Subject: antenna tracker for drone video

We make ground equipment for people who fly drones by video, and sell it through specialist dealers. Their customers lose the picture when the antennas point the wrong way. We need a pan-tilt antenna tracker that stands on a photographic tripod and follows the aircraft from the position it sends. We expect to sell 300 a year. Dealers set up and repair it with hand tools.

It should pan at 400 degrees a second and tilt at 120, from horizon to zenith, and aim within 3 degrees in a 10 m/s wind. One full turn of pan is enough with the receiver fitted. Some dealers will sell the bare unit for other loads, and that must turn without end. Allow for a further 0.5 kg on the head, for heavier antennas.

It carries two patch antennas (85 x 85 x 13 mm, SMA, 55 g each), a receiver (97 x 74 x 26.5 mm, 176 g), a round GPS and compass module of 53 mm, a Bluetooth module, and a battery pack up to 35 mm wide and 105 mm long. Leave room beside the Bluetooth module for a dealer's own board, 45 x 28 x 20 mm. The tripod's ball head is 36 mm across, with a 36 x 40 mm release plate and 1/4-20 screws.

Cables apart, the moving head must stay inside a 340 mm circle. The rig with its ball head, without the pack, should weigh under 1.7 kg. Supply is 12 to 16 V through an XT30 plug, 10 W on average. It works on dry, dusty fields. People will lean on whatever sticks out, so allow 50 N there, and a 20 N tug on the cable between head and base must not reach a plug.

We have a general machine shop, printers and an electronics bench. Local firms cast, mould, cut and bend sheet, weld, plate and anodise for us.

The designer's answer:

## What the head asks of its drives

The tilt drive works hardest at the horizon. There the levers from the tilt axis are 26 mm for the receiver, 88 for the antennas and about 47 for a printed cradle of roughly 0.12 kg:

- Head: 0.18 x 26 + 0.11 x 88 + 0.12 x 47 = 20 kg mm, or 0.20 N m.
- The further 0.5 kg, placed at the antennas: 0.5 x 9.81 x 0.088 = 0.43 N m.
- Wind on both antennas: 61 Pa x 1.2 x 0.0145 m² = 1.1 N, which adds 0.04 N m at 35.5 mm.

That makes 0.67 N m. At the zenith the same masses ask about 0.34 N m.

Pan lifts nothing when the rig is level, but it has inertia: 0.5 x 0.10² for the added load, about 0.007 kg m² in all. With 0.3 N m the head reaches 400 degrees a second (7 rad/s) in 7 x 0.007 / 0.3 = 0.16 s. Wind adds 0.1 N m at the very most (1.1 N at 88 mm).

## Choices that set the layout

| Question | Taken | Rejected | Why it loses |
|---|---|---|---|
| Wires to the head | Six-way slip ring under a hollow shaft | Leads looped through the shaft | The bare unit could not turn without end |
| Pan motor | Beside the shaft, through spur gears | In line with the shaft | It closes the axis to the wires |
| Gear teeth | 24 and 60, 21 mm between centres | 20 and 50, same ratio, 17.5 mm | Motor pocket (8.15 radius) and bearing (12 radius) need 20.15 mm |
| Tilt | Double-shaft servo between two cheeks | An arm on one output | The servo's output side alone would carry the head's overhang |
| Receiver | On the head, behind the antennas | On the base | Two coaxial leads would flex at both axes |

The receiver has its own loom outside the slip ring, so the complete rig is held to one turn, half each way from home. The bare unit has no such limit.

## A pan drive that fits beside its shaft

A 16 mm gear motor gives 0.13 N m at 170 rpm. Through 2.5 to 1 that is 68 rpm, or 408 degrees a second, and 0.13 x 2.5 x 0.95 = 0.31 N m. At the motor's current limit it is about 0.6 N m.

The teeth are module 0.5. At the peak they carry 0.6 / 0.015 = 40 N, and the wheel's roots see about 40 / (4 x 0.5 x 0.42) = 48 MPa. Acetal would have little left for fatigue, so a brass wheel runs with a stainless pinion. The pinion's D bore takes the torque, and its set screw only keeps it on.

The shaft is 15 mm outside and 8 inside, in two sealed 15 x 24 x 5 bearings with centres 15 mm apart. The loaded head and the wind overturn it with about 0.7 N m, or 47 N on each bearing. The upper bearing sits in the housing, the lower in a drive frame that also carries the motor. The frame's pilot, bearing seat and motor bore are cut in one set-up, which fixes the gears' centre distance. Only 0.85 mm of metal stands between motor pocket and bearing seat.

The encoder disc sits on the output shaft, so it measures past the gears' play (0.1 mm at 15 mm radius, 0.4 degrees). Its 72 slots, read by two channels, give steps of 1.25 degrees before interpolation. Half its rim is a vane. Light or shade tells the controller which way zero lies, so homing unwinds the loom.

## A tilt axis held on both sides

The servo is rated at 0.98 N m and programmed to a limit of 1.5, half its stall torque. It stands on the neck between two milled plates. One cheek screws to its splined horn. The other runs on a 6 x 10 x 3 bearing that floats on the servo's rear stub, so small errors in width do not load the servo. A cross plate joins the cheeks and seats in a 0.5 mm rebate in each.

## Holders around a ball head

One printed carrier hangs under the base on the 1/4-20 screw, with a peg 14 mm behind it against twisting. Two lips hold the release plate square. The GPS and compass module sits 91 mm out from the pan axis, away from both motors. A heel under its tray comes down on the carrier's edge after 0.2 mm. A 50 N hand on the module's middle then acts 22 mm beyond the support and lifts the arm's screws with about 50 x 22 / 35 = 31 N; on its outer edge it is about 70 N.

The Bluetooth box has a heel against the carrier's side for the same reason. The battery cage hangs beside the ball head. With 4.5 mm between them I allow 4 degrees of levelling each way, so the tripod's legs must do the rest.

## Materials and processes at 300 a year

| Pieces | Material | Process | What it asks of the shape |
|---|---|---|---|
| Housings, panel, drive frame, neck | Aluminium 6061-T6 | Milled; lower housing anodised | Rounded inner corners; related bores in one set-up |
| Cage plates, cheeks, cross plate | Aluminium 6061-T6 | Milled on a carrier, anodised | Nearly all work from one side |
| Spacers, idler disc | Aluminium 6061-T6 | Turned | Round, with few cross features |
| Pan shaft | Stainless 303 | Turned, then milled | Seats and thread in one chucking |
| Wheel; pinion | Brass C360; stainless 303 | Turned, hobbed | Teeth cut true to the bore |
| Disc spacer, ring nut | Brass C360 | Turned | Parallel clamping faces |
| Buttons | Stainless 303 | Turned | A flange behind the panel |
| Encoder disc; window | Stainless 304; acrylic | Laser cut | Flat outlines |
| Cradle, clip, carrier, arm, tray, boxes, cage, slip ring parts | PETG | Filament printed | Layers along the load; brass inserts for most threads |
| Four boards | FR4 | Etched, reflowed | Few, small outlines |

This volume does not repay casting or moulding tools. Motor, servo, slip ring, bearings, horn, connectors and ball head are bought.

## Leads that survive a turn

The slip ring carries three ways for the servo and three for the payload, at 2 A a way; the servo takes 1.2 A at most. The wires lie coiled in the shaft and end in a plug in the neck's well. The loom is tied to the receiver's clip and to the carrier, where a tug is meant to stop. About 260 mm hang free, and the ends of pan take 220 of them.

Below that tie the loom parts in plugs: an XT30 pair for the receiver's supply, and two three-pin pairs for the wires to the interface board, one turned round so that they can't be swapped. The GPS lead has a six-way pair behind the carrier. The lead from the Bluetooth box's socket has a four-way pair in the carrier's hollow. The socket's side has 40 mm of spare lead folded there, so the pair draws out at the back. Soldered straight to the board and the supply lead, all three would need an iron to change.

The receiver's branch has a self-resetting fuse that holds 0.5 A, twice what the receiver takes. It costs up to 0.3 V, but a wire-ended fuse would need the iron each time it blew. The branch's XT30 also fits the main board's socket, so it needs a tag, which isn't in the model yet: swapped, the two would leave the loom without a fuse.

The main board reaches down to carry the XT30 socket. A soft pad leads its heat into the drive frame.

## Building and opening it

1. Bearings, wheel, frame and encoder disc stack on the shaft under one ring nut. This cartridge goes into the upper housing from below.
2. The slip ring goes into the lower housing. Its plug is drawn up through the shaft, and two dowels lead the halves together.
3. The front panel, with its boards, closes the front on four screws. Its leads are long enough to draw it out and unplug it.
4. Neck, servo cage and yoke follow. Cage and yoke are each closed by their second plate.
5. The carrier, built up with its holders, goes on next, then the ball head and the plugs.

A dealer can change the servo or the front panel's boards without opening the pan drive.

## Against the brief

The model doesn't yet have the changes that this table asks for before release: a clutch on each axis and a larger tilt bearing.

| Target | Verdict |
|---|---|
| Pan 400 degrees/s | To be tested: 408 with a full 12 V at the motor leaves 2 % for losses in the supply and the H-bridge; if they pass 0.24 V, it needs a faster motor |
| Tilt 120 degrees/s | To be tested under load |
| Horizon to zenith | Met: 0 to 90 degrees, 110 for calibration |
| One turn; bare unit endless | Bare unit met; the loom's slack at the ends of pan to be tested over the whole tilt |
| Further 0.5 kg, in wind | Met: 0.67 N m at the horizon against 0.98 |
| Aim within 3 degrees | To be tested; pan is sensed in 1.25 degree steps or finer |
| 340 mm circle | Met: antenna corners sweep 131 mm radius in use, 146 in calibration |
| Under 1.7 kg | Not shown: 1.48 kg is an estimate, and the pieces and cables have still to be summed and weighed |
| 12 to 16 V, 10 W average | Average to be tested; peaks reach 2.5 A, and the receiver adds 0.25 |
| Pack 35 x 105 mm | Met: 36 between the rails, 105.8 under the screw heads |
| Dealer's board, 45 x 28 x 20 mm | Met: 51 x 31 mm between the posts, 23.9 mm above the module |
| Tripod screws and plate | Met: 1/4-20, with 6.5 mm of thread in the base and 5.1 in the nut; the 40 mm plate lies between lips 40.4 apart |
| Repair with hand tools | Met: what a dealer changes is screwed, tied, taped or plugged, the loom and the leads on the carrier too; the slip ring's driver is bonded and changed with it, and the Bluetooth module, whose lead has no plug in the box, is changed with its box |
| 50 N hand | Missed on the head: at the antennas' front it is 50 x 0.095 = 4.7 N m, past the tilt servo's 3.1 at stall. Before release each axis needs a clutch that slips before its gears suffer; tilt's must catch again at one angle only, as the servo can't sense a slip. The torques at which they slip, and the room for them, are still to be worked out. On an antenna's outer edge the hand also puts 50 x 111 / 25.8 = 215 N on the tilt bearing, which with the head's weight uses up its 220 N static rating. No clutch relieves that, so it needs a larger bearing. Holders to be tested; the battery cage's nose is the worst of them, about 100 N on each of its two inserts |
| 20 N tug | To be tested at the ties; the lower one is drawn 13 mm wide round a 7.5 mm loom and a 3 mm lead, and must be pulled in until it grips |
| Dry, dusty field | To be tested: the pan bearings are sealed, the tilt bearing is only shielded, and dust can reach the gears; if it wears them, the panel's gaps, the weep hole and the neck's lead hole must be sealed |
| Follow the aircraft's position | Not shown: the controller's software isn't in the model, and has to be tested with an aircraft |

Weak spots that stay open: the turret's pockets are open and hold water, so this is no rain design. Pan has no brake, only gearbox friction. There is no switch, and pulling the power plug is the only stop; the buyer has yet to say whether that will do, or a switch must go into the supply lead. The base's own compass lies 22 mm from the motor's can and needs calibrating.

design.py (build123d, millimetres) builds the pieces and their assembly, and ends with product, the parts list, where each made piece names the folder of its shop programs. Its other words: bodies: what moves as one, the first standing still; joins: how the copies of a body hold; joints: a tree, each at 0 in the pose drawn; holds_by: the pair that keeps a setting, or hand, or load; stops: copies that meet at the end of a range; couples: gears, screws, belts and cables; followers: pushed along until they touch; cables: drawn only; order: each copy with the way it comes from, and how far; show: about six seconds of the product at work; stands: false if it is held, hung or bolted down; mounted: what a wall, door or bench holds; bends: pressed aside as the other moves; in_place: wound, tied or threaded where it sits; yearly: how many are made in a year; spec: the ratings, loads, sizes and flows of such a product; turn: leaves its place by turning; drives: what moves each axis; tools: tool points with their payload. Part 1 of 3:

FILE: design.py
"""Pan-tilt antenna tracker on a ball head, with two patch antennas, a diversity receiver and printed holders."""

import math

from build123d import *


# Pose. Heights count from the tracker's underside, on the pan axis.
stand_height = 180  # the column goes on into the tripod's legs
pan_angle, tilt_angle = 28, 40
tilt_y, tilt_z = -4, 107.5

# Threads: pitch and clearance hole
PITCH = {1.6: 0.35, 2: 0.4, 2.5: 0.45, 3: 0.5, 6: 1, 6.35: 1.27, 15: 1}
CLEAR = {1.6: 1.8, 2: 2.2, 2.5: 2.7, 3: 3.4, 6.35: 6.8}
CAP_HEAD = {1.6: (3, 1.6, 1.5), 2: (3.8, 2, 1.5), 2.5: (4.5, 2.5, 2), 3: (5.5, 3, 2.5)}  # ISO 4762: across, high, key
SUNK_HEAD = {2: (4.5, 1.3), 2.5: (5.6, 1.5), 3: (6.7, 2)}  # ISO 10642: across, key
ROUND_HEAD = {2: (4, 1.6, 0), 2.2: (4.2, 1.8, 0), 2.5: (4.7, 1.4, 1.5), 3: (5.7, 1.65, 2)}  # ISO 7045 and ISO 7380: across, high, key
insert_length = 4
edge_break = 0.3

# Housing
base_r, base_front = 21, -43
seam_z, deck_z, turret_z = 28, 49.5, 56
foot_chamfer, deck_chamfer, deck_chamfer_from = 1, 1.2, -16
floor_z, room_r, bay_half = 6.5, 16.2, 15.5
trough_half, trough_y, trough_z, trough_corner = 14, -8, 1.6, 5  # room for the motor's terminals and the leads
tripod_thread, locating_y, locating_d, locating_depth = 6.35, 14, 4.5, 4.5  # 1/4-20 UNC of ISO 1222, and the hole for a pin against twisting
housing_screws = [(x, y) for x in (-18.3, 18.3) for y in (3.7, -28.5)]
recess_width, recess_depth = 5.2, 2.8
housing_tap = 5.6
dowels, dowel_d, dowel_length, dowel_depth, dowel_play, dowel_press = [(-18.3, -12.5), (18.3, -12.5)], 2.5, 8, 3.5, 0.1, 0.02
dowel_room = dowel_length - dowel_depth + 0.7
weep_at, weep_d = (9, -39.5), 2  # lets water out of the trough
turret_fillet, rim_r, rib_z, rim_chamfer = 3.2, 19, 55, 0.5
kidney_r, kidney_width, kidney_span, kidney_z = 14.4, 6.8, 52, 51.5
shelf_z, ceiling_z, pinion_room_half, bay_y, bay_corner = 39.5, 45, 7.3, -30.5, 3.3
hub_room_d, hub_room_z, throat_d = 10, 48.2, 18.4

# Pan drive
bearing_bore, bearing_d, bearing_width, inner_ring_d, outer_ring_bore = 15, 24, 5, 17.9, 18.3  # 6802-2RS
upper_bearing_z, lower_bearing_z, wave_height = 45, 30, 0.5
gear_module, gear_teeth, pinion_teeth, backlash = 0.5, 60, 24, 0.05
motor_y = -gear_module * (gear_teeth + pinion_teeth) / 2
gear_z, gear_width, gear_hub_d, gear_nose, gear_play, gear_screw_z = 40.3, 4, 21, 0.5, 0.03, 37.8
pinion_z, pinion_width, pinion_hub_d, pinion_top, pinion_screw_z = 40, 4.4, 8.5, 47.6, 46
motor_d, motor_length, motor_face_z, motor_bush_d, motor_screw_x = 16, 33, 37.5, 5, 5.5
motor_shaft_d, motor_shaft_length, motor_flat, pinion_flat = 3, 10, 1, 1.02
frame_z, frame_play, frame_half, frame_corner, motor_room_d, shoulder_bore = 28.6, 0.02, 15.4, 2, 16.3, 21
frame_screws, frame_counterbore, frame_tap = [(x, y) for x in (-12, 12) for y in (-15.2, -26.5)], (4.8, 2.7), 4.6
frame_notch, frame_notch_z = 4.8, 35.8  # lets the key reach the gear's set screw
sensor_screws, sensor_ear, sensor_tap = [(12.5, -9.5), (12.5, -21)], 1.6, 4.2
shaft_z, shaft_top, flange_d, flange_top = 23, 58, 17.4, 54.5
shaft_bore, shaft_bore_top, pilot_bore, shaft_thread_top, shaft_lead = 8, 44, 7, 26.7, 0.7  # the thread ends under the encoder disc
pan_range = (-270, 90)
pan_home = sum(pan_range) / 2
flat_depth, flat_width, flat_angle = 0.5, 4.8, -pan_angle - pan_home  # at home, flat and keyway point at the sensor
keyway_width, keyway_top = 3.2, 27.8  # clocks the disc, drives the slip ring, and holds the shaft against the spanner
neck_screw_r, neck_tap = 5.5, 4.7
neck_screws = [(neck_screw_r * math.cos(math.radians(a)), neck_screw_r * math.sin(math.radians(a))) for a in range(45, 360, 90)]
disc_z, disc_thickness, disc_d, disc_bore, slot_count, slot_r, slot_length, slot_width = 27, 0.3, 23.6, 15.05, 72, 10.8, 1.2, 0.5
vane_d, disc_tab_width, disc_tab_r = 25.4, 3.1, 6
collar_d, collar_bore, nut_d, nut_height, nut_flats, nut_flat_height, nut_relief = 17.8, 15.1, 19, 3.5, 17, 1.8, (15.3, 0.8)
slip_d, slip_z, slip_length, slip_flange_z, slip_flange, slip_flange_d = 12.5, 9.3, 13, 19.3, 1.5, 24
slip_screw, slip_screw_x, slip_tap = 3, 9.3, 4.5
slip_rotor_d, slip_rotor_top = 5, 26.3
driver_d, driver_z, driver_lip, driver_lip_bore, driver_lead, dog_r, dog_top = 7.4, 22.8, 1, 4.2, 0.5, 6.5, 25.8
bracket_d, bracket_post_d, bracket_window, bracket_back, bracket_back_width = 16.5, 6.8, 8, 9, 21
compass_size, compass_z, compass_screw_x, compass_socket = (20, 11), 13, 7.3, (0, 2)

# Front panel: x across, y up, z outward from the housing
panel_thickness, panel_chamfer = 4, 0.8
panel_screws, panel_counterbore, panel_tap = [(x, y) for x in (-17.5, 17.5) for y in (3.5, 46)], (5.4, 1.5), 6.5
scallop, side_scallop, top_scallop = 3, (9, 40.5), 10.5
opening, opening_y, opening_corner, bevel = (17, 12.5), 36.5, 1.3, 2
pane_pocket, pane_y, pane_depth, pane_size, pane_thickness = 20, 35.3, 1.7, 19.6, 1
oval_steps, button_x, button_y = [(17, 9, 0.5), (14.6, 6.6, 1)], 4, 21
button_hole, button_d, button_top = 2.6, 2.5, 3.6
button_flange_d, button_flange, button_room = 4.2, 0.8, (4.8, 1.2)
switch_height, switch_travel, display_size, display_tape = 1.6, 0.25, (18.5, 18.1, 1.45), 0.5
tail_ways, tail_pitch, tail_y, tail_thickness = 28, 0.5, -4.5, 0.15  # the display's flex tail, folded under the glass
socket_x, socket_y, socket_hole, socket_screw_x = 9, 12, 6.1, 6.2
socket_flange_d, socket_flange, socket_barrel_d, socket_barrel = 8.4, 1, 7, 6
power_at, power_size, power_play, power_corner = (-6.6, 4.5), (10.2, 5.2), 0.2, 1.3  # XT30
power_sunk, power_pin_d, power_pin_tail = 0.5, 1.6, 1.7
board_screws, boss_d, boss_height, boss_tap = [(x, y) for x in (-12.3, 12.3) for y in (19.6, 41.7)], 4, 1.5, 2.8
board_width, board_top, panel_board_foot, main_board_foot, board_corner = 30, 44.5, 16.2, 7.5, 1
tongue_half, tongue_foot, inlet_screw = 13.4, 2.1, (socket_x, 4.9)  # the main board reaches into the trough for the XT30 socket, with a post clear of the slip ring's plug
inlet_tap, inlet_relief = 3.6, (CLEAR[2], 0.7)  # no board lies under this post, so its boss takes the whole stud and its run-out
thin_board, main_board_thickness, standoff_length = 1, 1.2, 6
panel_board_z = -boss_height - thin_board
main_board_z = panel_board_z - standoff_length - main_board_thickness
slip_plug, motor_plug, compass_plug, encoder_plug = (0, 13), (11, 12.6), (-10.3, 25.6), (10.3, 25.6)  # on the main board's back
thermal_x, thermal_z = (-13, 3), (30.5, 38.5)  # thermal pad between the main board and the drive frame
socket_plugs, panel_plug_at = [(x, 12.6) for x in (-9.6, 9.6)], (0, 41)  # on its front
panel_socket_at = (0, 33.5)  # on the panel board's back

# Neck
neck_width, neck_back, neck_toe, neck_front, neck_knee, neck_top, neck_round = 18, 7.3, -9, -15.5, 66.5, 76.6, 2.5  # the servo stands on its top
neck_chamfer, neck_recess_depth, neck_recess_rim, neck_recess_top, neck_recess_corner = 0.8, 2, 2, 71, 1.7
neck_well, neck_well_corner, neck_floor, channel_width, channel_z = 12.2, 2.5, 62, 8, 72.5
spigot_length, spigot_play, lead_hole = 2, 0.03, 5.4
strip_size, strip_at = (4, 3, 7.5), (0, 0, 63)  # the slip ring's plug in the well; it passes the lead hole
coil_r, coil_z, coil_pitch, coil_turns = 2.7, 30, 7.5, 3  # its wires lie coiled in the shaft, and let it be drawn 20 up out of the well

# Servo cage: x across the plate, y up from the tilt axis
cage_thickness, cage_half, cage_top, cage_bottom, cage_corner = 3.5, 11.3, 10.5, -31, 1.5
foot_x, foot_y, foot_r, arch_r, arch_y = 7.6, -33.5, 3, 4.4, -35
lug_thickness, lug_r = 2, 2.2
side_lug, side_lug_from, top_lug, top_lug_from = (14.7, -18), (-3, -24), 13, 5
cage_window, cage_window_y, cage_window_corner = (14, 33), -10, 3.5
case_screws, case_counterbore = [(x, y) for x in (-8.5, 8.5) for y in (-28.2, 7.7)], (3.2, 1.7)
lugs = [(-side_lug[0], side_lug[1]), side_lug, (0, top_lug)]
spacer_d, spacer_tap = 3.2, 3.6
servo_half, servo_top, servo_bottom, servo_end, servo_back = 11.2, 9.9, neck_top - tilt_z, 12.3, 11.8
spline_teeth, spline_d, spline_root, spline_depth = 25, 5.9, 5.4, 3  # 25T servo spline

# Yoke: x along the tilt axis, y the way the antennas point
horn_x, horn_d, horn_thickness, horn_boss_d, horn_boss = 13, 19, 3, 8, 1
idler_bearing, idler_seat, idler_play = (6, 10, 3, 7.2, 7.5), 2, 0.02  # MR106ZZ: bore, outside, width, inner ring, outer ring's bore
idler_relief, idler_bore = (8.8, 0.3), 3
hub_screw_r, hub_slot, hub_slot_r, boss_play = 7, (3, 2), 6.8, 0.04
hub_screws = [(hub_screw_r * math.cos(math.radians(a)), hub_screw_r * math.sin(math.radians(a))) for a in range(45, 360, 90)]
cheek_x, cheek_thickness, cheek_r, yoke_length, cheek_corner = horn_x + horn_thickness, 2.5, 10, 30, 1.2
cheek_slot, cheek_slot_at, cheek_hole_d, cheek_hole_x = (15, 4), (17, 6.2), 4, 22.5
cross_thickness, cross_screw_y, cross_notch, cross_tap, cross_rebate = 4, 6.5, (4.4, 1), 4.8, 0.5
cross_half = cheek_x + cross_rebate
cross_hole_d, cross_hole_chamfer, cross_bump_r, cross_blend = 10, 0.8, 3.6, 2.5
mount_x, mount_y = 11, 9.3
mount_screws = [(-mount_x, 0), (mount_x, 0), (0, -mount_y), (0, mount_y)]

# Cradle, receiver and antennas, from the tilt axis
print_wall, print_play = 3, 0.2
block_half, block_front, block_bottom = 20, 40, -14
beam_half, beam_bottom, gusset_thickness, gusset_heel = 26, 4, 4, [(30, 12), (20, 14), (2, 24), (-12, 35.5)]
shelf_half, shelf_back, shelf_bottom, shelf_top = 31, -33.5, 35.5, 39
bar_y, bar_thickness, bar_top = 77, 5, 50
antenna_x, antenna_z, antenna_size, antenna_jack_z = 56.5, 35.5, 85, -7.5
pad_size, pad_corner, pad_slot = 46, 8, (30, 14)
pad_screws = [(x, z) for x in (-13, 13) for z in (-15.5, 15.5)]
coax_hole_d, coax_hole_at = 10.5, (70.5, 13)  # an SMA plug passes, 9.2 across its corners
receiver_x, receiver_y, receiver_height, bezel, bezel_proud = (-31, 43), (-22.5, 74.5), 26.5, 3.5, 1
receiver_middle = shelf_top + receiver_height / 2
receiver_ports = {"power": (-5, 52), "spare": (31, 56), "video": (48, 52), "data": (68, 52)}
receiver_jacks, flute = (-2, 60), (2, 1.2, 4)  # SMA jacks
clip_x, clip_width, clip_thickness, clip_hook, clip_foot = 11.5, 15, 6, 5, (-11.5, 22, 5)
clip_screws, clip_counterbore = [(-6, -27.2), (16.5, -27.2)], (6.4, 1)
tie_width, tie_thickness = 2.5, 1
loom_d, loom_at, clip_eye_z = 7.5, (14, -24.3, 74), 67.5  # where the loom is tied to the clip
sma_d, sma_pitch = 6.35, 0.706  # SMA, 1/4-36 UNS

# Carrier and what hangs on it
carrier_x, carrier_y, carrier_bottom, carrier_play = (-69, 40), (-30, 24), -11, 0.3
pod_top, arm_z, arm_thickness, post_x, post_y = 12.5, 24.5, 4.5, -53, (-20, 12)
tripod_y = -24
plate_screw_y, tripod_nut, tripod_nut_z, tripod_head_room = -17, (11.1, 5.6), -7, (12, 4.8)  # 1/4-20 nut of ASME B18.2.2
plate_lip = (2, 1.5)  # on each side of the release plate, against twisting
link_size, link_screws, link_pad_x, link_pad_pitch = (68, 16), (31, 5), 24, 2.1  # the interface board
link_at, link_room, lead_room_z = (-28, 15), 5, -2  # its recess and the room above it
lead_ties, lead_tie_y, lead_tie_z, lead_tie_hole = (-43, -17), 3.2, -3.5, 3.2
tie_ends, wrap_bore, wrap_thickness, wrap_width, wrap_bar = ((-37, -36.5, 15), (-47, -36.5, 5.5)), 13, 1.2, 14, 8  # the loom's lower tie goes round a bar in the carrier's front wall
arm_x, arm_screws, tray_screws = (-70, -28.5), [(-34, -14), (-34, 6)], [(-60.5, -14), (-58.5, 6)]
level_at, level_d, level_height, level_sunk = (-48, -7), 15, 8, 3.5
puck_x, puck_d, puck_seam, puck_top, puck_foot_d, puck_foot = -91, 53, 27.5, 39.5, 49, 4
tray_d, tray_bottom, tray_step, tray_foot_d, tray_groove_z, tray_lug = 54, 12, 22.5, 44, 17, (-54, 5)
tray_heel = 4.5  # it comes down on the carrier when the puck is leant on
box_x, box_lean, box_y, box_height, box_depth, box_corner, box_wall = 41.5, 14, (-50, 18), 48, 12, 4, 2
lid_depth, lid_inset, box_tab, box_post_d, box_screw_inset = 20.5, 1.8, (13, 4), 6, 5
flange_x, flange_y, flange_screws = 21.5, (-32, 9), [(30, -22), (30, 2)]
box_heel = (11, 6, 30)  # it bears on the carrier's side and spares the flange
box_plug_at, box_plug_d = (7, -37), 6  # depth into the box, y
box_plug_barb, box_plug_nose = 0.6, 2
side_box_x, side_box_y, side_box_top, side_socket, side_screw_y, side_lead_y = -82, -11, 10, (15.5, 8, 8), -14.5, -21
side_peg_at, side_peg = (-19, -7), (4, 2.5)  # against turning on the one screw
cage_x, cage_y, cage_floor, cage_rail, cage_side, cage_rail_depth, cage_nose = (-63.5, -22.5), (-40, -5), -129, 4, 2.5, 7, -68  # takes a pack up to 35 wide and 105 long
cage_bars, cage_slot_z, cage_brace, cage_rib_y = [(-37, -29), (-123, -114)], (-122, -38), 4.5, (-36, -30)
cage_nose_r, cage_ring, cage_window_half, cage_root, cage_lip = 11, 4.5, 7.5, 6.5, 3
cage_ledge = 7  # the floor round the window between the rails
battery_screws = [(-52, -20), (-33, -20)]
strap_z, strap_width, strap_thickness = -87, 12, 1.2
plate_size, plate_thickness, plate_dovetail, clamp_size, clamp_bottom = (40, 36), 6, 3, (44, 48), -33
jaw_half, jaw_bottom, jaw_gap, knob_z = 11, -28, 1, -23
ball_head_d, ball_head_z, column_d, lever_at, lever_lean = 36, (-88, -44), 18, (10, -54, -68), 18
ball_d, ball_z, ball_stem_d = 28, -50, 13
phono_at = (-31, -86, -44)

UP = (Align.CENTER, Align.CENTER, Align.MIN)


# Features that many pieces share. Each works on the piece that is being built.

def block(x, y, z, mode=Mode.ADD):
    with Locations((min(x), min(y), min(z))):
        Box(abs(x[1] - x[0]), abs(y[1] - y[0]), abs(z[1] - z[0]), align=Align.MIN, mode=mode)


def rod(at, d, length, way=(0, 0, 1), mode=Mode.ADD):
    with Locations(Plane(at, z_dir=way)):
        Cylinder(d / 2, length, align=UP, mode=mode)


def drill(points, d, depth, way=(0, 0, -1), point=False):
    for at in points:
        rod(at, d, depth, way, Mode.SUBTRACT)
        if point:
            with Locations(Plane(at, z_dir=way).offset(depth)):
                Cone(d / 2, 0, 0.18 * d, align=UP, mode=Mode.SUBTRACT)


def pilot_depth(m, depth):
    return depth + 2 * PITCH[m]


def tap(points, m, depth, way=(0, 0, -1)):
    """Blind threads, with the tap drill's hole under them."""
    drill(points, m, depth, way)
    drill(points, m - PITCH[m], pilot_depth(m, depth), way, point=True)


def sink(points, d, way=(0, 0, -1)):
    """90 degree countersinks, d across at the face."""
    for at in points:
        with Locations(Plane(at, z_dir=way)):
            Cone(d / 2, 0, d / 2, align=UP, mode=Mode.SUBTRACT)


def insert_holes(points, m, way=(0, 0, -1), beyond=2):
    drill(points, m + 1, insert_length, way)
    drill(points, CLEAR[m], insert_length + beyond, way)


def chamfer_run(start, end, r, up=(0, 0, 1)):
    """A chamfer between two points that ends in the cutter's cone, r from its axis at the face."""
    start, end = Vector(start), Vector(end)
    with BuildSketch(Plane(start, x_dir=(end - start).cross(Vector(up)).normalized(), z_dir=(end - start).normalized())) as vee:
        side = 1 if vee.workplanes[0].y_dir.dot(Vector(up)) < 0 else -1
        Polygon((-r, 0), (r, 0), (0, side * r), align=None)
    extrude(vee.sketch, amount=(end - start).length, dir=end - start, mode=Mode.SUBTRACT)
    sink([start, end], 2 * r, -Vector(up))


def turned(*profile):
    """A solid of revolution about z, from (diameter, z) corners."""
    with BuildSketch(Plane.XZ) as half:
        Polygon(*[(d / 2, z) for d, z in profile], align=None)
    revolve(half.sketch, Axis.Z)


def span(x, y, corner=0, mode=Mode.ADD):
    """A rectangle between two x and two y, in the sketch that is being drawn."""
    with Locations((sum(x) / 2, sum(y) / 2)):
        if corner:
            RectangleRounded(abs(x[1] - x[0]), abs(y[1] - y[0]), corner, mode=mode)
        else:
            Rectangle(abs(x[1] - x[0]), abs(y[1] - y[0]), mode=mode)


def raise_(sketch, z0, z1, mode=Mode.ADD, plane=Plane.XY):
    extrude(plane.offset(z0) * sketch, amount=z1 - z0, dir=plane.z_dir, mode=mode)


def at_z(points, z):
    return [(x, y, z) for x, y in points]


def rim_at(part, z):
    return part.edges().filter_by_position(Axis.Z, z - 0.01, z + 0.01).filter_by(lambda e: e.bounding_box().size.Z < 0.01)


# Housing

def base_outline():
    with BuildSketch() as outline:
        Circle(base_r)
        span((-base_r, base_r), (base_front, 0))
    return outline.sketch


def room_outline():
    """The room inside, open toward the panel."""
    with BuildSketch() as room:
        Circle(room_r)
        span((-bay_half, bay_half), (base_front - 12, 0))
    return room.sketch


def trough_outline():
    with BuildSketch() as trough:
        span((-trough_half, trough_half), (base_front - 12, trough_y), trough_corner)
    return trough.sketch


def screw_recesses():
    with BuildSketch() as recesses:
        with Locations(*[(x + math.copysign(4, x), y) for x, y in housing_screws]):
            SlotCenterToCenter(8, recess_width)
    return recesses.sketch


def panel_screw_holes(upper):
    return [(x, base_front, z) for x, z in panel_screws if (z > seam_z) == upper]


def make_lower_housing():
    with BuildPart() as housing:
        raise_(base_outline(), 0, seam_z)
        chamfer(rim_at(housing, 0).filter_by(lambda e: e.center().Y > base_front + 1), foot_chamfer)
        raise_(room_outline(), floor_z, seam_z, Mode.SUBTRACT)
        raise_(trough_outline(), trough_z, floor_z, Mode.SUBTRACT)
        raise_(screw_recesses(), 0, recess_depth, Mode.SUBTRACT)
        drill(at_z(housing_screws, seam_z), CLEAR[2.5], seam_z)
        drill(at_z(dowels, seam_z), dowel_d + dowel_play, dowel_room, point=True)
        sink(at_z(dowels, seam_z), dowel_d + dowel_play + 2 * edge_break)
        drill([(0, 0, floor_z)], tripod_thread, floor_z)
        drill([(*weep_at, trough_z)], weep_d, trough_z)
        sink([(0, 0, 0)], tripod_thread + 2 * edge_break, (0, 0, 1))
        drill([(0, locating_y, 0)], locating_d, locating_depth, (0, 0, 1), point=True)
        sink([(0, locating_y, 0)], locating_d + 2 * edge_break, (0, 0, 1))
        tap([(-slip_screw_x, 0, floor_z), (slip_screw_x, 0, floor_z)], slip_screw, slip_tap)
        tap(panel_screw_holes(False), 2.5, panel_tap, (0, 1, 0))
    return housing.part


def gear_room_outline():
    with BuildSketch() as room:
        span((-bay_half, bay_half), (base_front - 12, bay_y), bay_corner)
        span((-pinion_room_half, pinion_room_half), (bay_y - 1, 0))
        Circle(room_r)
    return room.sketch


def kidney_pocket():
    with BuildSketch() as pocket:
        SlotArc(Edge.make_circle(kidney_r, start_angle=45 - kidney_span / 2, end_angle=45 + kidney_span / 2), kidney_width)
    return pocket.sketch


deck_chamfer_runs = [((x, deck_chamfer_from - 1), (x, base_front - 5)) for x in (-base_r - 1, base_r + 1)]  # the cutter's axis, one millimetre outside the edge


def make_upper_housing():
    with BuildPart() as housing:
        raise_(base_outline(), seam_z, turret_z)
        with BuildSketch(Plane.XZ):  # the deck in front of the turret, with its blend
            span((base_r, -2 * base_front), (deck_z, 2 * turret_z), turret_fillet)
        revolve(axis=Axis((0, 0, 0), (0, 0, -1)), revolution_arc=180, mode=Mode.SUBTRACT)
        drill([(0, 0, turret_z)], 2 * rim_r, turret_z - rib_z)
        chamfer(rim_at(housing, turret_z), rim_chamfer)
        with BuildSketch(Plane.XY.offset(rib_z)):
            with PolarLocations(0, 4):
                add(kidney_pocket())
        extrude(amount=kidney_z - rib_z, mode=Mode.SUBTRACT)
        for run in deck_chamfer_runs:
            chamfer_run(*at_z(run, deck_z), deck_chamfer + 1)
        raise_(room_outline(), seam_z, shelf_z, Mode.SUBTRACT)
        raise_(gear_room_outline(), shelf_z, ceiling_z, Mode.SUBTRACT)
        rod((0, motor_y, ceiling_z), hub_room_d, hub_room_z - ceiling_z, mode=Mode.SUBTRACT)
        rod((0, 0, ceiling_z), bearing_d, bearing_width + wave_height, mode=Mode.SUBTRACT)
        drill([(0, 0, rib_z)], throat_d, rib_z - ceiling_z)
        with Locations((0, 0, ceiling_z)):
            Cone(bearing_d / 2 + edge_break, bearing_d / 2, edge_break, align=UP, mode=Mode.SUBTRACT)
        tap(at_z(housing_screws, seam_z), 2.5, housing_tap, (0, 0, 1))
        tap(at_z(frame_screws, shelf_z), 2.5, frame_tap, (0, 0, 1))
        drill(at_z(dowels, seam_z), dowel_d - dowel_press, dowel_depth, (0, 0, 1))
        drill(at_z(dowels, seam_z), dowel_d - 0.2, dowel_depth + 0.7, (0, 0, 1), point=True)
        tap(panel_screw_holes(True), 2.5, panel_tap, (0, 1, 0))
    return housing.part


# Front panel

def panel_outline():
    with BuildSketch() as outline:
        span((-base_r, base_r), (0, deck_z))
        chamfer(outline.vertices().group_by(Axis.Y)[-1], deck_chamfer)
        chamfer(outline.vertices().group_by(Axis.Y)[0], foot_chamfer)
    return outline.sketch


def display_opening():
    with BuildSketch() as hole:
        with Locations((0, opening_y)):
            RectangleRounded(*opening, opening_corner)
    return hole.sketch


def pane_seat():
    with BuildSketch() as seat:
        with Locations((0, pane_y)):
            RectangleRounded(pane_pocket, pane_pocket, opening_corner)
    return seat.sketch


def button_oval(length, width):
    with BuildSketch() as oval:
        with Locations((0, button_y)):
            SlotOverall(length, width)
    return oval.sketch


def power_outline(more=0):
    """The XT30's section: square at plus, rounded at minus."""
    with BuildSketch() as outline:
        RectangleRounded(power_size[0] + more, power_size[1] + more, power_corner + more / 2)
        span((0, power_size[0]), (-power_size[1], power_size[1]), mode=Mode.SUBTRACT)
        RectangleRounded(power_size[0] + more, power_size[1] + more, 2.2 + more / 2)
    return outline.sketch


def panel_scallops():
    """Where the axis of the cutter runs for the three broad chamfers, one millimetre outside the edge."""
    x, y = base_r + 1, deck_z + 1
    return [((-x, side_scallop[0]), (-x, side_scallop[1])), ((-top_scallop, y), (top_scallop, y)), ((x, side_scallop[1]), (x, side_scallop[0]))]


buttons = [(-button_x, button_y), (button_x, button_y)]
sockets = [(-socket_x, socket_y), (socket_x, socket_y)]
socket_screws = [(x + side * socket_screw_x, y) for x, y in sockets for side in (-1, 1)]
power_pins = [(-2.5, 0), (2.5, 0)]
main_screws = board_screws + [inlet_screw]


def make_front_panel():
    front = panel_thickness
    with BuildPart() as panel:
        raise_(panel_outline(), 0, front)
        chamfer(rim_at(panel, front), panel_chamfer)
        for start, end in panel_scallops():
            chamfer_run((*start, front), (*end, front), scallop + 1)
        raise_(display_opening(), 0, front, Mode.SUBTRACT)
        extrude(Plane.XY.offset(front - bevel) * display_opening(), amount=bevel, taper=-45, mode=Mode.SUBTRACT)
        raise_(pane_seat(), 0, pane_depth, Mode.SUBTRACT)
        for length, width, depth in oval_steps:
            raise_(button_oval(length, width), front - depth, front, Mode.SUBTRACT)
        raise_(Pos(*power_at) * power_outline(power_play), 0, front, Mode.SUBTRACT)
        drill(at_z(panel_screws, front), CLEAR[2.5], front)
        drill(at_z(panel_screws, front), *panel_counterbore)
        drill(at_z(buttons, front), button_hole, front)
        drill(at_z(buttons, 0), *button_room, (0, 0, 1))
        drill(at_z(sockets, front), socket_hole, front)
        drill(at_z(socket_screws, front), 1.6, front)
        for at in at_z(main_screws, -boss_height):
            rod(at, boss_d, boss_height)
        tap(at_z(board_screws, -boss_height), 2, boss_tap, (0, 0, 1))
        tap(at_z([inlet_screw], -boss_height), 2, inlet_tap, (0, 0, 1))
        drill(at_z([inlet_screw], -boss_height), *inlet_relief, (0, 0, 1))
    return panel.part


def pane_outline():
    with BuildSketch() as outline:
        RectangleRounded(pane_size, pane_size, opening_corner)
    return outline.sketch


def make_display_window():
    with BuildPart() as window:
        raise_(pane_outline(), 0, pane_thickness)
    return window.part


def make_button():
    with BuildPart() as button:
        turned((0, 0), (button_flange_d, 0), (button_flange_d, button_flange), (button_d, button_flange), (button_d, button_top - edge_break),
               (button_d - 2 * edge_break, button_top), (0, button_top))
    return button.part


def circuit_board(x, y, thickness, holes):
    with BuildPart() as board:
        with BuildSketch():
            span(x, y, board_corner)
        extrude(amount=thickness)
        drill(at_z(holes, thickness), CLEAR[2], thickness)
    return board.part


def make_panel_board():
    return circuit_board((-board_width / 2, board_width / 2), (panel_board_foot, board_top), thin_board, board_screws)


def make_main_board():
    top = main_board_thickness
    with BuildPart() as board:
        with BuildSketch() as outline:
            span((-board_width / 2, board_width / 2), (main_board_foot, board_top))
            span((-tongue_half, tongue_half), (tongue_foot, main_board_foot))
            fillet(outline.vertices(), 0.7)
        extrude(amount=top)
        drill(at_z(main_screws, top), CLEAR[2], top)
        drill([(power_at[0] + x, power_at[1], top) for x, _ in power_pins], power_pin_d + 0.2, top)
    return board.part


compass_holes = [(-compass_screw_x, 0), (compass_screw_x, 0)]
link_holes = [(x * link_screws[0], y * link_screws[1]) for x in (-1, 1) for y in (-1, 1)]


def make_compass_board():
    return circuit_board((-compass_size[0] / 2, compass_size[0] / 2), (-compass_size[1] / 2, compass_size[1] / 2), thin_board, compass_holes)


def make_interface_board():
    return circuit_board((-link_size[0] / 2, link_size[0] / 2), (-link_size[1] / 2, link_size[1] / 2), thin_board, link_holes)


# Pan drive

def frame_outline():
    with BuildSketch() as outline:
        span((-frame_half, frame_half), (bay_y, 0), frame_corner)
        Circle(room_r - frame_play)
    return outline.sketch


motor_screws = [(-motor_screw_x, motor_y), (motor_screw_x, motor_y)]


def make_drive_frame():
    with BuildPart() as frame:
        raise_(frame_outline(), frame_z, shelf_z)
        drill([(0, 0, shelf_z)], bearing_d, shelf_z - lower_bearing_z)
        drill([(0, 0, shelf_z)], shoulder_bore, shelf_z - frame_z)
        chamfer(rim_at(frame, shelf_z), edge_break)
        block((-frame_notch / 2, frame_notch / 2), (0, base_r), (frame_notch_z, shelf_z), Mode.SUBTRACT)
        drill([(0, motor_y, frame_z)], motor_room_d, motor_face_z - frame_z, (0, 0, 1))
        drill([(0, motor_y, shelf_z)], motor_bush_d, shelf_z - motor_face_z)
        drill(at_z(motor_screws, shelf_z), CLEAR[2], shelf_z - motor_face_z)
        sink(at_z(motor_screws, shelf_z), SUNK_HEAD[2][0])
        drill(at_z(frame_screws, shelf_z), CLEAR[2.5], shelf_z - frame_z)
        drill(at_z(frame_screws, frame_z), *frame_counterbore, (0, 0, 1))
        tap(at_z(sensor_screws, frame_z), 2, sensor_tap, (0, 0, 1))
    return frame.part


flange_z = upper_bearing_z + bearing_width
flat_way = (math.cos(math.radians(flat_angle)), math.sin(math.radians(flat_angle)), 0)


def make_pan_shaft():
    d, c = bearing_bore, edge_break
    with BuildPart() as shaft:
        turned((shaft_bore, shaft_z + c), (shaft_bore + 2 * c, shaft_z), (d - 2 * shaft_lead, shaft_z), (d, shaft_z + shaft_lead), (d, flange_z), (flange_d, flange_z), (flange_d, flange_top), (d, flange_top),
               (d, shaft_top - c), (d - 2 * c, shaft_top), (pilot_bore + 2 * c, shaft_top), (pilot_bore, shaft_top - c), (pilot_bore, shaft_bore_top + 0.2), (shaft_bore, shaft_bore_top))
        with Locations(Plane((0, 0, gear_screw_z), x_dir=(0, 0, 1), z_dir=flat_way).offset(d / 2 - flat_depth)):
            Box(flat_width, d, 1, align=UP, mode=Mode.SUBTRACT)
        with Locations(Plane((0, 0, shaft_z), x_dir=flat_way)):
            Box(d, keyway_width, keyway_top - shaft_z, align=(Align.MIN, Align.CENTER, Align.MIN), mode=Mode.SUBTRACT)
        tap(at_z(neck_screws, shaft_top), 2, neck_tap)
    return shaft.part


def gear_outline(teeth):
    """20 degree involute teeth, the first on +x."""
    pitch_r, angle = gear_module * teeth / 2, math.radians(20)
    base, root, tip = pitch_r * math.cos(angle), pitch_r - 1.25 * gear_module, pitch_r + gear_module

    def flank(r, side, tooth):
        roll = math.acos(min(base / r, 1))
        half = (math.pi * gear_module / 2 - backlash) / (2 * pitch_r) + math.tan(angle) - angle - math.tan(roll) + roll
        turn = 2 * math.pi * tooth / teeth + side * half
        return r * math.cos(turn), r * math.sin(turn)

    with BuildSketch() as outline:
        with BuildLine():
            for k in range(teeth):
                ThreePointArc(*[flank(r, -1, k) for r in (root, pitch_r, tip)])
                Line(flank(tip, -1, k), flank(tip, 1, k))
                ThreePointArc(*[flank(r, 1, k) for r in (tip, pitch_r, root)])
                Line(flank(root, 1, k), flank(root, -1, k + 1))
        make_face()
    return outline.sketch


gear_foot = lower_bearing_z + bearing_width
gear_bore = bearing_bore + gear_play


def make_pan_gear():
    c = edge_break
    with BuildPart() as gear:
        raise_(gear_outline(gear_teeth), gear_z, gear_z + gear_width)
        rod((0, 0, gear_foot), collar_d, upper_bearing_z - gear_foot)
        rod((0, 0, gear_foot + gear_nose), gear_hub_d, gear_z - gear_foot - gear_nose)
        drill([(0, 0, upper_bearing_z)], gear_bore, upper_bearing_z - gear_foot)
        sink([(0, 0, upper_bearing_z)], gear_bore + 2 * c)
        drill([(0, 0, gear_screw_z)], 3, gear_hub_d, (1, 0, 0))
    return gear.part


def pinion_bore():
    """The motor shaft's D: its flat carries the torque, and the set screw only keeps the pinion on."""
    with BuildSketch() as bore:
        Circle(motor_shaft_d / 2)
        span((pinion_flat, motor_shaft_d), (-motor_shaft_d, motor_shaft_d), mode=Mode.SUBTRACT)
    return bore.sketch


def make_pinion():
    with BuildPart() as pinion:
        raise_(gear_outline(pinion_teeth), pinion_z, pinion_z + pinion_width)
        rod((0, 0, pinion_z), pinion_hub_d, pinion_top - pinion_z)
        raise_(pinion_bore(), pinion_z, pinion_top, Mode.SUBTRACT)
        sink([(0, 0, pinion_z)], motor_shaft_d + 2 * edge_break, (0, 0, 1))
        drill([(0, 0, pinion_screw_z)], 2, pinion_hub_d, (1, 0, 0))
    return pinion.part


spacer_height = lower_bearing_z - disc_z - disc_thickness


def make_disc_spacer():
    with BuildPart() as spacer:
        rod((0, 0, 0), collar_d, spacer_height)
        rod((0, 0, 0), nut_d, spacer_height - gear_nose)
        drill([(0, 0, spacer_height)], collar_bore, spacer_height)
    return spacer.part


def disc_outline():
    """Half of the rim is a vane that shades the home beam. Its edge is the pan's zero, and light or shade tells which way that lies, so homing unwinds the loom."""
    with BuildSketch() as outline:
        Circle(vane_d / 2)
        span((-vane_d, vane_d), (-vane_d, 0), mode=Mode.SUBTRACT)
        Circle(disc_d / 2)
        Circle(disc_bore / 2, mode=Mode.SUBTRACT)
        span((disc_tab_r, nut_d / 2), (-disc_tab_width / 2, disc_tab_width / 2))
        with PolarLocations(slot_r, slot_count):
            Rectangle(slot_length, slot_width, mode=Mode.SUBTRACT)
    return outline.sketch


def make_encoder_disc():
    with BuildPart() as disc:
        raise_(disc_outline(), 0, disc_thickness)
    return disc.part


def make_ring_nut():
    with BuildPart() as nut:
        rod((0, 0, 0), nut_d, nut_height)
        drill([(0, 0, nut_height)], bearing_bore, nut_height)  # M15 x 1
        drill([(0, 0, nut_height)], *nut_relief)  # clears the end of the shaft's thread
        for side in (-1, 1):
            block((-nut_d, nut_d), (side * nut_flats / 2, side * nut_d), (0, nut_flat_height), Mode.SUBTRACT)
    return nut.part


def make_slip_ring_driver():
    """Bonded on the slip ring's rotor. Its dog lies in the shaft's keyway with play all round, so the rotor is turned but not pushed."""
    top, half, c = slip_rotor_top + driver_lip, keyway_width / 2 - print_play, driver_lead
    with BuildPart() as driver:
        turned((0, driver_z), (driver_d, driver_z), (driver_d, top - c), (driver_d - 2 * c, top), (0, top))
        with BuildSketch(Plane.YZ) as dog:
            span((-half, half), (driver_z, dog_top))
            chamfer(dog.vertices().group_by(Axis.Y)[-1], 1.5 * c)
        extrude(amount=dog_r)
        drill([(0, 0, driver_z)], slip_rotor_d + 0.1, slip_rotor_top - driver_z, (0, 0, 1))
        sink([(0, 0, slip_rotor_top)], slip_rotor_d + 0.1, (0, 0, 1))
        drill([(0, 0, top)], driver_lip_bore, driver_lip)
    return driver.part


def make_slip_ring_bracket():
    height = slip_flange_z - floor_z
    with BuildPart() as bracket:
        with BuildSketch():
            Circle(bracket_d / 2)
            SlotCenterToCenter(2 * slip_screw_x, bracket_post_d)
            span((-bracket_back_width / 2, bracket_back_width / 2), (0, bracket_back))
            Circle(slip_d / 2 + print_play, mode=Mode.SUBTRACT)
            span((-bracket_window / 2 - 1, bracket_window / 2 + 1), (-bracket_d, 0), mode=Mode.SUBTRACT)  # way for the leads
        extrude(amount=height)
        drill([(-slip_screw_x, 0, height), (slip_screw_x, 0, height)], CLEAR[slip_screw], height)
        seats = [(x, bracket_back, compass_z - floor_z) for x, _ in compass_holes]
        drill(seats, 3, 3, (0, -1, 0))
        drill(seats, CLEAR[2], 4, (0, -1, 0))
    return bracket.part


# Neck and servo cage

def neck_profile():
    """Seen along the tilt axis: x is the head's y, and y its z."""
    with BuildSketch() as profile:
        Polygon((neck_toe, shaft_top), (neck_back, shaft_top), (neck_back, neck_top), (neck_front, neck_top), (neck_front, neck_knee), align=None)
        fillet(profile.vertices().group_by(Axis.Y)[-1].sort_by(Axis.X)[0], neck_round)
    return profile.sketch


def neck_recess():
    with BuildSketch() as recess:
        add(neck_profile())
        offset(amount=-neck_recess_rim, kind=Kind.INTERSECTION)
        span((2 * neck_front, 2 * neck_back), (neck_recess_top, neck_top), mode=Mode.SUBTRACT)
        fillet(recess.vertices(), neck_recess_corner)
    return recess.sketch


def neck_well_outline():
    with BuildSketch() as well:
        RectangleRounded(neck_well, neck_well, neck_well_corner)
    return well.sketch


def channel_outline():
    with BuildSketch() as channel:
        span((-channel_width / 2, channel_width / 2), (neck_front - 6, 0))
    return channel.sketch


cage_feet = [(tilt_y + side * foot_x, tilt_z + foot_y) for side in (-1, 1)]
spigot_d = pilot_bore - spigot_play


def make_neck():
    half = neck_width / 2
    with BuildPart() as neck:
        raise_(neck_profile(), -half, half, plane=Plane.YZ)
        chamfer(neck.edges().filter_by(lambda e: e.bounding_box().size.X < 0.01 and e.center().Z > shaft_top + 1), neck_chamfer)
        for side in (-1, 1):
            raise_(neck_recess(), side * half, side * (half - neck_recess_depth), Mode.SUBTRACT, Plane.YZ)
        raise_(neck_well_outline(), neck_floor, neck_top, Mode.SUBTRACT)
        raise_(channel_outline(), channel_z, neck_top, Mode.SUBTRACT)
        foot = shaft_top - spigot_length
        turned((0, foot), (spigot_d - 2 * edge_break, foot), (spigot_d, foot + edge_break), (spigot_d, shaft_top), (0, shaft_top))
        drill([(0, 0, neck_floor)], lead_hole, neck_floor - foot)
        drill(at_z(neck_screws, neck_floor), CLEAR[2], neck_floor - shaft_top)
        drill([(half, y, z) for y, z in cage_feet], 2, neck_width, (-1, 0, 0))
    return neck.part


def cage_frame_outline():
    with BuildSketch() as outline:
        span((-cage_half, cage_half), (cage_bottom, cage_top), cage_corner)
        span((-foot_x - foot_r, foot_x + foot_r), (foot_y - foot_r, cage_bottom + 2 * foot_r), foot_r)
        with Locations((0, arch_y)):
            Circle(arch_r, mode=Mode.SUBTRACT)
        fillet(outline.vertices().group_by(Axis.Y)[0].filter_by(lambda v: abs(v.X) < arch_r + 0.1), cage_corner)
    return outline.sketch


def cage_lug_outline():
    """The frame with its three lugs, whose flanks are tangent to their eyes."""
    def flank(root, eye, side):
        reach = Vector(*eye) - Vector(*root)
        turn = math.degrees(math.asin(lug_r / reach.length))
        return tuple(Vector(*root) + reach.normalized().rotate(Axis.Z, side * turn) * math.sqrt(reach.length ** 2 - lug_r ** 2))[:2]

    with BuildSketch() as outline:
        add(cage_frame_outline())
        for eye, first, last in [(side_lug, (cage_half, side_lug_from[1]), (cage_half, side_lug_from[0])),
                                 (lugs[0], (-cage_half, side_lug_from[0]), (-cage_half, side_lug_from[1])),
                                 (lugs[2], (top_lug_from, cage_top), (-top_lug_from, cage_top))]:
            Polygon(first, flank(first, eye, -1), flank(last, eye, 1), last, align=None)
            with Locations(eye):
                Circle(lug_r)
    return outline.sketch


def cage_window_outline(less=0):
    with BuildSketch() as window:
        with Locations((0, cage_window_y)):
            RectangleRounded(cage_window[0] - less, cage_window[1] - less, cage_window_corner - less / 2)
    return window.sketch


foot_holes = [(-foot_x, foot_y), (foot_x, foot_y)]


def make_cage_plate():
    with BuildPart() as plate:
        raise_(cage_frame_outline(), 0, cage_thickness)
        raise_(cage_window_outline(), 0, cage_thickness, Mode.SUBTRACT)
        chamfer(rim_at(plate, cage_thickness), edge_break)
        raise_(cage_lug_outline() - cage_window_outline(), 0, lug_thickness)
        drill(at_z(lugs + case_screws, cage_thickness), CLEAR[1.6], cage_thickness)
        drill(at_z(case_screws, cage_thickness), *case_counterbore)
        drill(at_z(foot_holes, cage_thickness), CLEAR[2], cage_thickness)
    return plate.part


def make_cage_spacer():
    with BuildPart() as spacer:
        rod((0, 0, 0), spacer_d, neck_width)
        tap([(0, 0, neck_width)], 1.6, spacer_tap)
        tap([(0, 0, 0)], 1.6, spacer_tap, (0, 0, 1))
    return spacer.part


# Yoke

def spline_corners(less=0):
    return [((d - less) / 2 * math.cos(math.pi * k / spline_teeth), (d - less) / 2 * math.sin(math.pi * k / spline_teeth))
            for k, d in enumerate([spline_d, spline_root] * spline_teeth)]


hub_boss_d = horn_boss_d - boss_play


def hub_blank():
    top = horn_thickness + horn_boss
    turned((0, 0), (horn_d, 0), (horn_d, horn_thickness), (hub_boss_d, horn_thickness), (hub_boss_d, top - edge_break), (hub_boss_d - 2 * edge_break, top), (0, top))
    drill(at_z(hub_screws, horn_thickness), 2, horn_thickness)


def make_servo_horn():
    with BuildPart() as horn:
        hub_blank()
        with BuildSketch():
            Polygon(*spline_corners(), align=None)
        extrude(amount=spline_depth, mode=Mode.SUBTRACT)
        sink([(0, 0, 0)], spline_d + 2 * edge_break, (0, 0, 1))
        drill([(0, 0, 0)], CLEAR[2.5], horn_thickness + horn_boss, (0, 0, 1))
    return horn.part


def make_idler_disc():
    with BuildPart() as idler:
        hub_blank()
        drill([(0, 0, 0)], idler_bearing[1] + idler_play, idler_seat, (0, 0, 1))
        drill([(0, 0, idler_seat)], *idler_relief, (0, 0, 1))
        Cone(idler_bearing[1] / 2 + edge_break, idler_bearing[1] / 2, edge_break, align=UP, mode=Mode.SUBTRACT)
        drill([(0, 0, 0)], idler_bore, horn_thickness + horn_boss, (0, 0, 1))
    return idler.part


def cheek_outline():
    with BuildSketch() as outline:
        Circle(cheek_r)
        span((0, yoke_length), (-cheek_r, cheek_r))
        chamfer(outline.vertices().group_by(Axis.X)[-1], cheek_corner)
    return outline.sketch


def cheek_slots():
    with BuildSketch() as slots:
        with Locations(cheek_slot_at, (cheek_slot_at[0], -cheek_slot_at[1])):
            SlotOverall(*cheek_slot)
    return slots.sketch


def hub_slot_outline():
    with BuildSketch() as slot:
        with Locations((hub_slot_r, 0)):
            SlotOverall(*hub_slot)
    return slot.sketch


cross_screws = [(yoke_length - cross_thickness / 2, side * cross_screw_y) for side in (-1, 1)]


def cheek_notches():
    with BuildSketch() as notches:
        with Locations(*[(x + 3, y) for x, y in cross_screws]):
            SlotCenterToCenter(6, cross_notch[0])
    return notches.sketch


def make_yoke_cheek():
    top = cheek_thickness
    with BuildPart() as cheek:
        raise_(cheek_outline() - cheek_slots(), 0, top)
        drill([(0, 0, top)], horn_boss_d, top)
        chamfer(rim_at(cheek, top), edge_break)
        with BuildSketch():
            with PolarLocations(0, 4):
                add(hub_slot_outline())
        extrude(amount=top, mode=Mode.SUBTRACT)
        raise_(cheek_notches(), top - cross_notch[1], top, Mode.SUBTRACT)
        block((yoke_length - cross_thickness, yoke_length), (-cheek_r, cheek_r), (0, cross_rebate), Mode.SUBTRACT)  # the cross plate seats on its shoulder
        drill(at_z(hub_screws + cross_screws, top), CLEAR[2], top)
        drill([(cheek_hole_x, 0, top)], cheek_hole_d, top)
    return cheek.part


def cross_outline():
    with BuildSketch() as outline:
        Rectangle(2 * cross_half, 2 * cheek_r)
        with Locations((0, mount_y), (0, -mount_y)):
            Circle(cross_bump_r)
        fillet(outline.vertices().filter_by(lambda v: abs(v.X) < cheek_x - 1 and abs(abs(v.Y) - cheek_r) < 0.01), cross_blend)
    return outline.sketch


def make_yoke_cross_plate():
    top = cross_thickness
    with BuildPart() as plate:
        raise_(cross_outline(), 0, top)
        drill([(0, 0, top)], cross_hole_d, top)
        sink([(0, 0, top)], cross_hole_d + 2 * cross_hole_chamfer)
        drill(at_z(mount_screws, top), CLEAR[2.5], top)
        sink(at_z(mount_screws, top), SUNK_HEAD[2.5][0])
        for side in (-1, 1):
            tap([(side * cross_half, y, top / 2) for _, y in cross_screws], 2, cross_tap, (-side, 0, 0))
    return plate.part


# Printed holders

ACROSS = Plane(origin=(0, 0, 0), x_dir=(1, 0, 0), z_dir=(0, -1, 0))  # sketches in x and z; their depth runs toward -y
bar_front = bar_y + bar_thickness
antenna_screws = [(side * antenna_x + x, antenna_z + z) for side in (-1, 1) for x, z in pad_screws]
case_x = (receiver_x[0] + bezel + print_play, receiver_x[1] - bezel - print_play)
case_y = (receiver_y[0] + bezel_proud, receiver_y[1] - bezel_proud)
case_z = (shelf_top + bezel_proud, shelf_top + receiver_height - bezel_proud)
tie_room = (tie_width + 0.5, tie_thickness + 0.5)
flutes = [receiver_middle + k * flute[2] for k in (-1.5, -0.5, 0.5, 1.5)]


def make_cradle():
    with BuildPart() as cradle:
        with BuildSketch(ACROSS.offset(-bar_front)):  # antenna bar
            with Locations((-antenna_x, antenna_z), (antenna_x, antenna_z)):
                RectangleRounded(pad_size, pad_size, pad_corner)
                SlotOverall(*pad_slot, rotation=90, mode=Mode.SUBTRACT)
            span((-antenna_x + pad_size / 2 - 2, antenna_x - pad_size / 2 + 2), (antenna_z - pad_size / 2 + pad_corner, bar_top))
            span((-beam_half, beam_half), (beam_bottom, bar_top))
        extrude(amount=bar_thickness)
        block((-shelf_half, shelf_half), (shelf_back, bar_y), (shelf_bottom, shelf_top))
        block((case_x[0], shelf_half), (case_y[0], bar_y), (shelf_top, case_z[0]))  # bed between the receiver's bezels
        block(case_x, (case_y[1], bar_y), (shelf_top, bar_top))  # front stop
        block(case_x, (case_y[1] - flute[1] + print_play, bar_y), (flutes[0] - flute[0] / 2 + print_play, flutes[0] + flute[0] / 2 - print_play))  # its rib lies in a flute
        block((-beam_half, beam_half), (block_front - print_wall, bar_y), (beam_bottom, shelf_bottom))
        block((-beam_half + print_wall, beam_half - print_wall), (block_front, bar_y), (beam_bottom, shelf_bottom), Mode.SUBTRACT)
        block((-block_half, block_half), (yoke_length, block_front), (block_bottom, shelf_bottom))
        with BuildSketch(mode=Mode.PRIVATE) as gusset:
            Polygon(*gusset_heel[::-1], (yoke_length, shelf_bottom), align=None)
        for side in (-1, 1):
            raise_(gusset.sketch, side * block_half, side * (block_half - gusset_thickness), plane=Plane.YZ)
        drill([(-beam_half, *coax_hole_at)], coax_hole_d, 2 * beam_half, (1, 0, 0))
        insert_holes([(x, yoke_length, z) for x, z in mount_screws], 2.5, (0, 1, 0))
        drill([(x, bar_y, z) for x, z in antenna_screws], CLEAR[3], bar_thickness, (0, 1, 0))
        drill(at_z(clip_screws, shelf_top), CLEAR[3], shelf_top - shelf_bottom)
        drill(at_z(clip_screws, shelf_bottom), *clip_counterbore, (0, 0, 1))
    return cradle.part


def make_receiver_clip():
    back, top = case_y[0] - clip_thickness, case_z[1] + clip_thickness
    with BuildPart() as clip:
        with BuildSketch(Plane.YZ.offset(clip_x)) as hook:
            Polygon((back, shelf_top), (case_y[0], shelf_top), (case_y[0], case_z[1]), (case_y[0] + clip_hook, case_z[1]), (case_y[0] + clip_hook, top - 2.5), (back, top), align=None)
            fillet(hook.vertices().group_by(Axis.Y)[-1], 2)
        extrude(amount=clip_width / 2, both=True)
        with BuildSketch(Plane.XY.offset(shelf_top)):
            span(clip_foot[:2], (shelf_back + 0.5, case_y[0]), 1.5)
        extrude(amount=clip_foot[2])
        with BuildSketch(ACROSS.offset(-case_y[0])):  # the blend from foot to post
            left, foot = clip_x - clip_width / 2, shelf_top + clip_foot[2]
            span((left - clip_foot[2], left), (foot, foot + clip_foot[2]))
            with Locations((left - clip_foot[2], foot + clip_foot[2])):
                Circle(clip_foot[2], mode=Mode.SUBTRACT)
        extrude(amount=clip_thickness)
        block(clip_foot[:2], (loom_at[1] - tie_room[0] / 2, loom_at[1] + tie_room[0] / 2), (clip_eye_z - tie_room[1], clip_eye_z), Mode.SUBTRACT)  # eye for the loom's tie
        drill([(x, y, shelf_top) for x, y in clip_screws], 4, insert_length, (0, 0, 1))
    return clip.part


link_seats = [(link_at[0] + x, link_at[1] + y) for x, y in link_holes]

link_z = carrier_bottom + link_room
side_z = (carrier_bottom + side_box_top) / 2
WRAP = Plane(tie_ends[0], x_dir=(0, 1, 0), z_dir=Vector(tie_ends[1]) - Vector(tie_ends[0]))


def wrap_outline(play=0):
    """The lower tie's way round the loom and behind the bar; x points into the carrier."""
    with BuildSketch(mode=Mode.PRIVATE) as held:
        Circle(wrap_bore / 2)
        span((0, wrap_bore / 2 + print_wall), (-wrap_bar / 2, wrap_bar / 2), 1)
        make_hull()
    with BuildSketch() as band:
        offset(held.sketch, wrap_thickness + play)
        add(held.sketch, mode=Mode.SUBTRACT)
    return band.sketch


def make_carrier():
    gap = base_r + carrier_play
    with BuildPart() as carrier:
        with BuildSketch(ACROSS.offset(-carrier_y[1])) as section:
            Polygon((carrier_x[0], carrier_bottom), (carrier_x[1], carrier_bottom), (carrier_x[1], arm_z), (gap, arm_z), (gap, 0), (-gap, 0), (-gap, pod_top), (carrier_x[0], pod_top), align=None)
            fillet(section.vertices().filter_by(lambda v: v.X in carrier_x and v.Y < arm_z), 1)
        extrude(amount=carrier_y[1] - carrier_y[0])
        block((post_x, -gap), (carrier_y[0], post_y[1]), (pod_top, arm_z))
        block((carrier_x[0] + 7, -gap - print_wall), (carrier_y[0] + print_wall, carrier_y[1]), (lead_room_z, pod_top - print_wall), Mode.SUBTRACT)  # room for the leads
        block((gap + print_wall, carrier_x[1] - print_wall), (carrier_y[0] + print_wall, carrier_y[1]), (0, arm_z - 8), Mode.SUBTRACT)
        block((link_at[0] - link_size[0] / 2 - 1, link_at[0] + link_size[0] / 2 + 1), (link_at[1] - link_size[1] / 2 - 0.5, carrier_y[1]), (carrier_bottom, link_z), Mode.SUBTRACT)
        rod((0, locating_y, 0), locating_d - 2 * print_play, locating_depth - 1.5)
        drill([(0, 0, 0)], CLEAR[tripod_thread], -carrier_bottom)
        drill([(0, 0, carrier_bottom)], *tripod_head_room, (0, 0, 1))
        with BuildSketch(Plane((0, plate_screw_y, 0))):  # the nut lies on the floor of its pocket, so the screw clamps the plate to the carrier
            RegularPolygon(tripod_nut[0] / 2 + 0.15, 6, major_radius=False)
        extrude(amount=tripod_nut_z, mode=Mode.SUBTRACT)
        drill([(0, plate_screw_y, 0)], CLEAR[tripod_thread], -carrier_bottom)
        for side in (-1, 1):
            x = plate_size[0] / 2 + print_play
            block((side * x, side * (x + plate_lip[0])), (carrier_y[0], tripod_y + plate_size[1] / 2), (carrier_bottom - plate_lip[1], carrier_bottom))
        for x in lead_ties:
            drill([(x, lead_tie_y, lead_room_z)], lead_tie_hole, lead_room_z - carrier_bottom)
            block((x - tie_room[0] / 2, x + tie_room[0] / 2), (lead_tie_y, carrier_y[1]), (lead_tie_z, lead_tie_z + tie_room[1]), Mode.SUBTRACT)
        raise_(wrap_outline(0.6), -0.3, wrap_width + 0.3, Mode.SUBTRACT, WRAP)
        rod((carrier_x[0], *side_peg_at), *side_peg, (-1, 0, 0))
        insert_holes(at_z(arm_screws + flange_screws, arm_z), 3)
        insert_holes(at_z(battery_screws, carrier_bottom), 3, (0, 0, 1))
        insert_holes([(carrier_x[0], side_screw_y, side_z)], 3, (1, 0, 0), 1.5)
        block((carrier_x[0], carrier_x[0] + 8), (side_lead_y - 4.2, side_lead_y + 3.2), (side_z + 1.5, side_z + 6.5), Mode.SUBTRACT)  # the socket's lead passes with its plug
        drill(at_z(link_seats, link_z), 3, 3, (0, 0, 1))
        drill(at_z(link_seats, link_z), CLEAR[2], 4.5, (0, 0, 1))
    return carrier.part


def make_gps_arm():
    top = arm_z + arm_thickness
    with BuildPart() as arm:
        with BuildSketch(Plane.XY.offset(arm_z)) as outline:
            span(arm_x, post_y)
            with Locations((puck_x, 0)):
                Circle(tray_d / 2 + print_play, mode=Mode.SUBTRACT)
            fillet(outline.vertices(), 0.6)
        extrude(amount=arm_thickness)
        drill([(*level_at, top)], level_d + 2 * print_play, level_sunk)
        drill(at_z(arm_screws, top), CLEAR[3], arm_thickness)
        sink(at_z(arm_screws, top), SUNK_HEAD[3][0])
        insert_holes(at_z(tray_screws, arm_z), 3, (0, 0, 1))
    return arm.part


def make_puck_tray():
    seat, foot, z = puck_seam - puck_foot, tray_foot_d, tray_groove_z
    with BuildPart() as tray:
        turned((0, tray_bottom), (foot - 3, tray_bottom), (foot, tray_bottom + 1.5), (foot, z - 1), (foot - 2, z), (foot, z + 1), (foot, tray_step - 2), (tray_d - 2, tray_step - 1), (tray_d, tray_step),
               (tray_d, puck_seam), (0, puck_seam))
        with BuildSketch(Plane.XY.offset(arm_z - tray_lug[1])):
            span((0, tray_lug[0] - puck_x), (post_y[0] + 1.5, post_y[1] - 1.5), 2)
        extrude(amount=tray_lug[1])
        block((carrier_x[0] - puck_x - 1, carrier_x[0] - puck_x + tray_heel), (post_y[0] + 1.5, post_y[1] - 1.5), (pod_top + print_play, arm_z - tray_lug[1]))
        drill([(0, 0, puck_seam)], puck_foot_d + 2 * print_play, puck_foot)
        drill([(0, 0, seat)], foot - 2 * print_wall - 2, seat - tray_bottom - 2)
        drill([(x - puck_x, y, arm_z) for x, y in tray_screws], CLEAR[3], tray_lug[1])
    return tray.part


# The box and its lid: x into the box, y along it, z up, with 0 at its upper edge
BOX = Pos(box_x, 0, arm_z + arm_thickness) * Rot(0, -box_lean, 0)
box_screws = [(y, z) for y in (box_y[0] + box_screw_inset, box_y[1] - box_screw_inset) for z in (-box_screw_inset, box_screw_inset - box_height)]


def box_outline(inset):
    with BuildSketch() as outline:
        span((box_y[0] + inset, box_y[1] - inset), (inset - box_height, -inset), max(box_corner - inset, 1))
    return outline.sketch
